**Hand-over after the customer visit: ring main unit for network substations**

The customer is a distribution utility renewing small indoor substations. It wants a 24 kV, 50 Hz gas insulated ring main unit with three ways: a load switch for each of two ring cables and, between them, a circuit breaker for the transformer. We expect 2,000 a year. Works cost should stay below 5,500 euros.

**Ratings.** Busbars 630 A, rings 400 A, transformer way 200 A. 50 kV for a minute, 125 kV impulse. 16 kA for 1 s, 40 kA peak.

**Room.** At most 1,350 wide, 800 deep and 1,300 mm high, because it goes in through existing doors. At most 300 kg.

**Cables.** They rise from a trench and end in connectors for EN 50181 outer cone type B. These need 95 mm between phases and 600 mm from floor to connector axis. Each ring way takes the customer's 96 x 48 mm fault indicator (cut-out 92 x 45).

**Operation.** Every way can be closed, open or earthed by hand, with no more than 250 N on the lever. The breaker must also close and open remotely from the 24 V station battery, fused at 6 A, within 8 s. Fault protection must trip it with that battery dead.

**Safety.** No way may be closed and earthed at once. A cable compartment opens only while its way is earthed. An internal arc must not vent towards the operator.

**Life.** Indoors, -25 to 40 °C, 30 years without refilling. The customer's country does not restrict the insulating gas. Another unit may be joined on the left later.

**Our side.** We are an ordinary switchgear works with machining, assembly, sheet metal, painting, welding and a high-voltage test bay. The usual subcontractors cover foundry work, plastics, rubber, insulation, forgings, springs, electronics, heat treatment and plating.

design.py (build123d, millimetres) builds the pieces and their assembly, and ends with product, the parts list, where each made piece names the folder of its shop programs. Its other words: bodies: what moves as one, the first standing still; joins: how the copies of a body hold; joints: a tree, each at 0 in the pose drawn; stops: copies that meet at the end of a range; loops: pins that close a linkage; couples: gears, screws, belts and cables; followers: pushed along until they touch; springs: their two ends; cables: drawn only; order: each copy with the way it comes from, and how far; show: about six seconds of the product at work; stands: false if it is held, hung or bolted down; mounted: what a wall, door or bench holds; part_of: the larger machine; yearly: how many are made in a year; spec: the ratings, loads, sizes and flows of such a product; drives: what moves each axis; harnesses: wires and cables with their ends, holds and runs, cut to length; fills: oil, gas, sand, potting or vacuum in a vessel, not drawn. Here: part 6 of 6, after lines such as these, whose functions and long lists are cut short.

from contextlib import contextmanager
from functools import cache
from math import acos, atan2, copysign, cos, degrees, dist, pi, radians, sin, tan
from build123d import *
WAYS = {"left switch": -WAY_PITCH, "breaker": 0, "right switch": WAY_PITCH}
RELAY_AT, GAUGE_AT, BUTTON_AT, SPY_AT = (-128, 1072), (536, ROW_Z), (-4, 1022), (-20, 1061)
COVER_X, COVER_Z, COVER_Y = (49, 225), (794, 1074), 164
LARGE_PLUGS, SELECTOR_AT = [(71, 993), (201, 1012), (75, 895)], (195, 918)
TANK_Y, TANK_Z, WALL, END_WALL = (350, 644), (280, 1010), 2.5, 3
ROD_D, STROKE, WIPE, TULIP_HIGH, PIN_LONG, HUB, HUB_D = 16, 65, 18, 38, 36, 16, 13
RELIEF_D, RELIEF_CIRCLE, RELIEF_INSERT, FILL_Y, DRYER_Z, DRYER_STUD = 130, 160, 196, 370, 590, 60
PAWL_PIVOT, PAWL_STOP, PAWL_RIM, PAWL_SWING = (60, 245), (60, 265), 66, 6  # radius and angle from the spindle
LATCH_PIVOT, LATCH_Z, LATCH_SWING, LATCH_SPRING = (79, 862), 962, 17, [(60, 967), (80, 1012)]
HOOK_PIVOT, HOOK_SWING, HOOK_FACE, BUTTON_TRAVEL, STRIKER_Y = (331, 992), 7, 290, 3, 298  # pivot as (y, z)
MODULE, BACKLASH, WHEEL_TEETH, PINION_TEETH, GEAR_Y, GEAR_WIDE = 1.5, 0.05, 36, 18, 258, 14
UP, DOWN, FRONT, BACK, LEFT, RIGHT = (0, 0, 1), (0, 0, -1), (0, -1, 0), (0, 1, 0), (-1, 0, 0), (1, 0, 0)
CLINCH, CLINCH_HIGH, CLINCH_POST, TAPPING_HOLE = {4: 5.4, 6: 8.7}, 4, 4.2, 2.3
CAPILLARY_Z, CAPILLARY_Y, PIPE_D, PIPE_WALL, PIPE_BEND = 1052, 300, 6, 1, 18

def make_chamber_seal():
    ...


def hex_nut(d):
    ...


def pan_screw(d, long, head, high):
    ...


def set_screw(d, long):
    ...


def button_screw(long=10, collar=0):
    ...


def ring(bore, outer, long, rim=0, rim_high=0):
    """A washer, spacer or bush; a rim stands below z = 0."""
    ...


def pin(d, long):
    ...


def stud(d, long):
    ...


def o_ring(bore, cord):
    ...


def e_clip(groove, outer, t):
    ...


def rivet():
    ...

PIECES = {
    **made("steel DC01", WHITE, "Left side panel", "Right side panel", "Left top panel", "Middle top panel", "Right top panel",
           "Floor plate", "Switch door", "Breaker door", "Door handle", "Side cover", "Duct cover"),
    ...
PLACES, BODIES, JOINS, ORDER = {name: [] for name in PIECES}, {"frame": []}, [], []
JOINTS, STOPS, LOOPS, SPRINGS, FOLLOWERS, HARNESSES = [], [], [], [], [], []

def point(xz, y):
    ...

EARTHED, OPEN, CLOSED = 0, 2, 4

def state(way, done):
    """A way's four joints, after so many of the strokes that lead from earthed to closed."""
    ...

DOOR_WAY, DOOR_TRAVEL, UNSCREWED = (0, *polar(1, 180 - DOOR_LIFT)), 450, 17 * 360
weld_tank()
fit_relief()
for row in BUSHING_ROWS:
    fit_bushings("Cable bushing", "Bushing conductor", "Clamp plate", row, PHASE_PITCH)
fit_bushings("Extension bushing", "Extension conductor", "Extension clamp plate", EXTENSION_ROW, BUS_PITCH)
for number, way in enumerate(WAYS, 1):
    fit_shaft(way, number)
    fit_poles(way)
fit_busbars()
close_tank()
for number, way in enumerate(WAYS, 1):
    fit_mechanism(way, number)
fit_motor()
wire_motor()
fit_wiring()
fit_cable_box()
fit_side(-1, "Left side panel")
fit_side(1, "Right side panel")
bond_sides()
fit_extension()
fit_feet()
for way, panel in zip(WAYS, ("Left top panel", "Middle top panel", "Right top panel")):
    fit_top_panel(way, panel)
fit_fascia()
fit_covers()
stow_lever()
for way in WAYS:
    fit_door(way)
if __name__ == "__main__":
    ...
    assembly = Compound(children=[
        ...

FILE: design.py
        *[place * hex_nut(8) for place in PLACES["Nut M8"]],  # Nut M8
        *[place * hex_nut(10) for place in PLACES["Nut M10"]],  # Nut M10
        *[place * ring(6.4, 12, 1.6) for place in PLACES["Washer M6"]],  # Washer M6
        *[place * ring(8.4, 16, 1.6) for place in PLACES["Washer M8"]],  # Washer M8
        *[place * ring(10.5, 22, 2) for place in PLACES["Conical washer"]],  # Conical washer
        *[place * ring(4, 7.9, 2, 5.4, 0.9) for place in PLACES["Clinch nut M4"]],  # Clinch nut M4
        *[place * ring(6, 11, CLINCH_HIGH, CLINCH[6], 0.9) for place in PLACES["Clinch nut M6"]],  # Clinch nut M6
        *[place * ring(6, 11, CLINCH_HIGH, CLINCH[6], 0.9) for place in PLACES["Hard clinch nut M6"]],  # Hard clinch nut M6
        *[place * stud(5, 20) for place in PLACES["Stud M5x20"]],  # Stud M5x20
        *[place * stud(6, 20) for place in PLACES["Stud M6x20"]],  # Stud M6x20
        *[place * stud(6, 12) for place in PLACES["Stud M6x12"]],  # Stud M6x12
        *[place * pin(5, 10) for place in PLACES["Dowel 5x10"]],  # Dowel 5x10
        *[place * pin(5, 20) for place in PLACES["Dowel 5x20"]],  # Dowel 5x20
        *[place * pin(8, 26) for place in PLACES["Dowel 8x26"]],  # Dowel 8x26
        *[place * pin(10, 10) for place in PLACES["Dowel 10x10"]],  # Dowel 10x10
        *[place * pin(10, 16) for place in PLACES["Dowel 10x16"]],  # Dowel 10x16
        *[place * pin(10, 18) for place in PLACES["Dowel 10x18"]],  # Dowel 10x18
        *[place * pin(12, 50) for place in PLACES["Dowel 12x50"]],  # Dowel 12x50
        *[place * pan_screw(2, 10, 4, 1.6) for place in PLACES["Screw M2x10"]],  # Screw M2x10
        *[place * pan_screw(3, 8, 5.6, 2.4) for place in PLACES["Screw M3x8"]],  # Screw M3x8
        *[place * pan_screw(3, 16, 5.6, 2.4) for place in PLACES["Screw M3x16"]],  # Screw M3x16
        *[place * pan_screw(4, 8, 8, 3.1) for place in PLACES["Screw M4x8"]],  # Screw M4x8
        *[place * pan_screw(4, 12, 8, 3.1) for place in PLACES["Screw M4x12"]],  # Screw M4x12
        *[place * pan_screw(6, 10, 12, 4.6) for place in PLACES["Screw M6x10"]],  # Screw M6x10
        *[place * set_screw(4, 5) for place in PLACES["Set screw"]],  # Set screw
        *[place * button_screw() for place in PLACES["Button screw"]],  # Button screw
        *[place * pan_screw(2.9, 9.5, 5.5, 2.4) for place in PLACES["Black screw"]],  # Black screw
        *[place * pan_screw(3.5, 9.5, 6.6, 2.9) for place in PLACES["Tapping screw"]],  # Tapping screw
        *[place * ring(3, CLINCH_POST, 12) for place in PLACES["Standoff"]],  # Standoff
        *[place * rivet() for place in PLACES["Rivet"]],  # Rivet
        *[place * e_clip(4, 9, 0.7) for place in PLACES["Hook clip"]],  # Hook clip
        *[place * o_ring(70, 3) for place in PLACES["Flange seal"]],  # Flange seal
        *[place * o_ring(19.5, 3) for place in PLACES["Shaft seal"]],  # Shaft seal
        *[place * o_ring(17, 3) for place in PLACES["Tulip seal"]],  # Tulip seal
        *[place * o_ring(13, 2) for place in PLACES["Fill seal"]],  # Fill seal
        *[place * o_ring(15.5, 2) for place in PLACES["Rod seal"]],  # Rod seal
        *[place * make_chamber_seal() for place in PLACES["Chamber seal"]],  # Chamber seal
    ])


def all_ways(part, value):
    return {f"{way} {part}": value for way in WAYS}


def switched(done):
    return {name: value for way in WAYS for name, value in state(way, done).items()}


DOOR_BOLTS_OUT = {**all_ways("door bolt 1", UNSCREWED), **all_ways("door bolt 2", UNSCREWED)}
GAS_BAR = 0.23
UNLATCHED = {"trip latch": LATCH_SWING, "trip pawl": PAWL_SWING}
TRIP = {"trip button": BUTTON_TRAVEL, "trip hook": HOOK_SWING}
product = {
    "name": "Gas insulated ring main unit, 24 kV, three ways",
    "yearly": 2000,
    "pieces": PIECES,
    "bodies": BODIES,
    "joins": JOINS,
    "joints": JOINTS,
    "stops": STOPS,
    "loops": LOOPS,
    "springs": SPRINGS,
    "followers": FOLLOWERS,
    "couples": [{"follows": "motor", "drive": "lever spindle", "ratio": -WHEEL_TEETH / PINION_TEETH, "between": ["Motor pinion-1", "Drive wheel-1"]}],
    "drives": [{"joint": "breaker closing spindle", "by": ["Gear motor-1", "Motor shaft-1"], "rated": 92, "peak": 150, "speed": 17, "brake": False},
               {"joint": "striker", "by": ["Striker-1", "Striker plunger-1"], "rated": 80, "peak": 80, "speed": 200, "brake": False}],
    # Supplies: 24 kV, 400 A from the ring cables; 24 V DC, 6 A from the station battery to the fused terminals.
    # Motor: terminals 13 to 16 (close, +24 V, 0 V, open), control board, 1 mm2; its relays' coils return through limit switch,
    # the two cut-outs (way earthed, flap open for the lever) and the selector.
    # Signals: an auxiliary switch for earthed and one for closed in each way, to terminals 1 to 8 and 17 to 20.
    # Striker: fired from the capacitor of the relay, which the three current sensors feed and power, 0.75 mm2. The station's pulse to
    # open also goes to terminals 10 and 11, and through the relay to the striker: the breaker trips at once, and the motor then resets it.
    # Voltage indicators: a lead from each bushing's capacitive tap. Fault indicators: sensors on the customer's cables.
    # Earth: earthing contacts, earth bar, tank stud; cable screens, earth straps, apron studs; a bonding lead to each side panel.
    "cables": [],
    "harnesses": HARNESSES,
    "order": [{"put": ORDER[0]["put"]}] + ORDER[1:],
    "stands": False,  # bolted to the floor
    "mounted": ["Foot-1", "Foot-2"],
    "part_of": "distribution substation",
    "fills": [{"in": "Tank shell-1", "of": "SF6 gas", "litres": 223}],
    "show": [
        {"move": DOOR_BOLTS_OUT, "seconds": 0.3},
        {"move": all_ways("door", DOOR_TRAVEL), "seconds": 0.7},
        {"move": all_ways("door", 0), "seconds": 0.6},
        {"move": dict.fromkeys(DOOR_BOLTS_OUT, 0), "seconds": 0.3},
        {"move": {**switched(EARTHED), **all_ways("earthing flap", 90)}, "seconds": 0.4},
        {"move": switched(EARTHED + 1), "seconds": 0.7},
        {"move": switched(OPEN), "seconds": 0.3},
        {"move": {**switched(OPEN), **all_ways("earthing flap", 0), **all_ways("closing flap", 90), "selector": 90}, "seconds": 0.4},
        {"move": switched(OPEN + 1), "seconds": 0.7},
        {"move": switched(CLOSED), "seconds": 0.3},
        {"move": {**switched(CLOSED), **TRIP}, "seconds": 0.4},
        {"move": {**switched(CLOSED), **UNLATCHED}, "seconds": 0.2},
        {"move": {**switched(CLOSED), **state("breaker", OPEN + 1)}, "seconds": 0.3},
        {"move": {**switched(CLOSED), **state("breaker", OPEN), **dict.fromkeys(UNLATCHED, 0)}, "seconds": 0.5},
        {"move": {**switched(CLOSED), **state("breaker", OPEN), **dict.fromkeys(TRIP, 0), **all_ways("closing flap", 0)}, "seconds": 0.4},
    ],
    "spec": {
        "size": [1222, 716, 1150],  # over side cover, foot and bolt heads
        "grams": 284000,
        "volts": 24000, "amps": 400, "hz": 50, "ka": 16, "bil_kv": 125, "watts_lost": 150, "ip": "IP30",
        "mates": [["Cable bushing-1", "cone B"], ["Cable bushing-5", "cone B"], ["Terminal rail-1", "DIN rail"],
                  ["Drive cover-1", "22 mm hole", point(SELECTOR_AT, COVER_Y), list(FRONT)]],
        "loads": [{"in": "Tank shell-1", "bar": GAS_BAR}],
        "flows": [{"of": "SF6 gas", "bar": GAS_BAR, "in": [GAUGE_AT[0], FILL_Y, TANK_Z[1]], "out": point(GAUGE_AT, CAPILLARY_Y + 2), "bore": 4}],
        "work": [{"drive": f"{way} closing cam", "by": "spring", "out": f"{way} contacts", "travel": STROKE, "newtons": 250} for way in WAYS],
    },
}
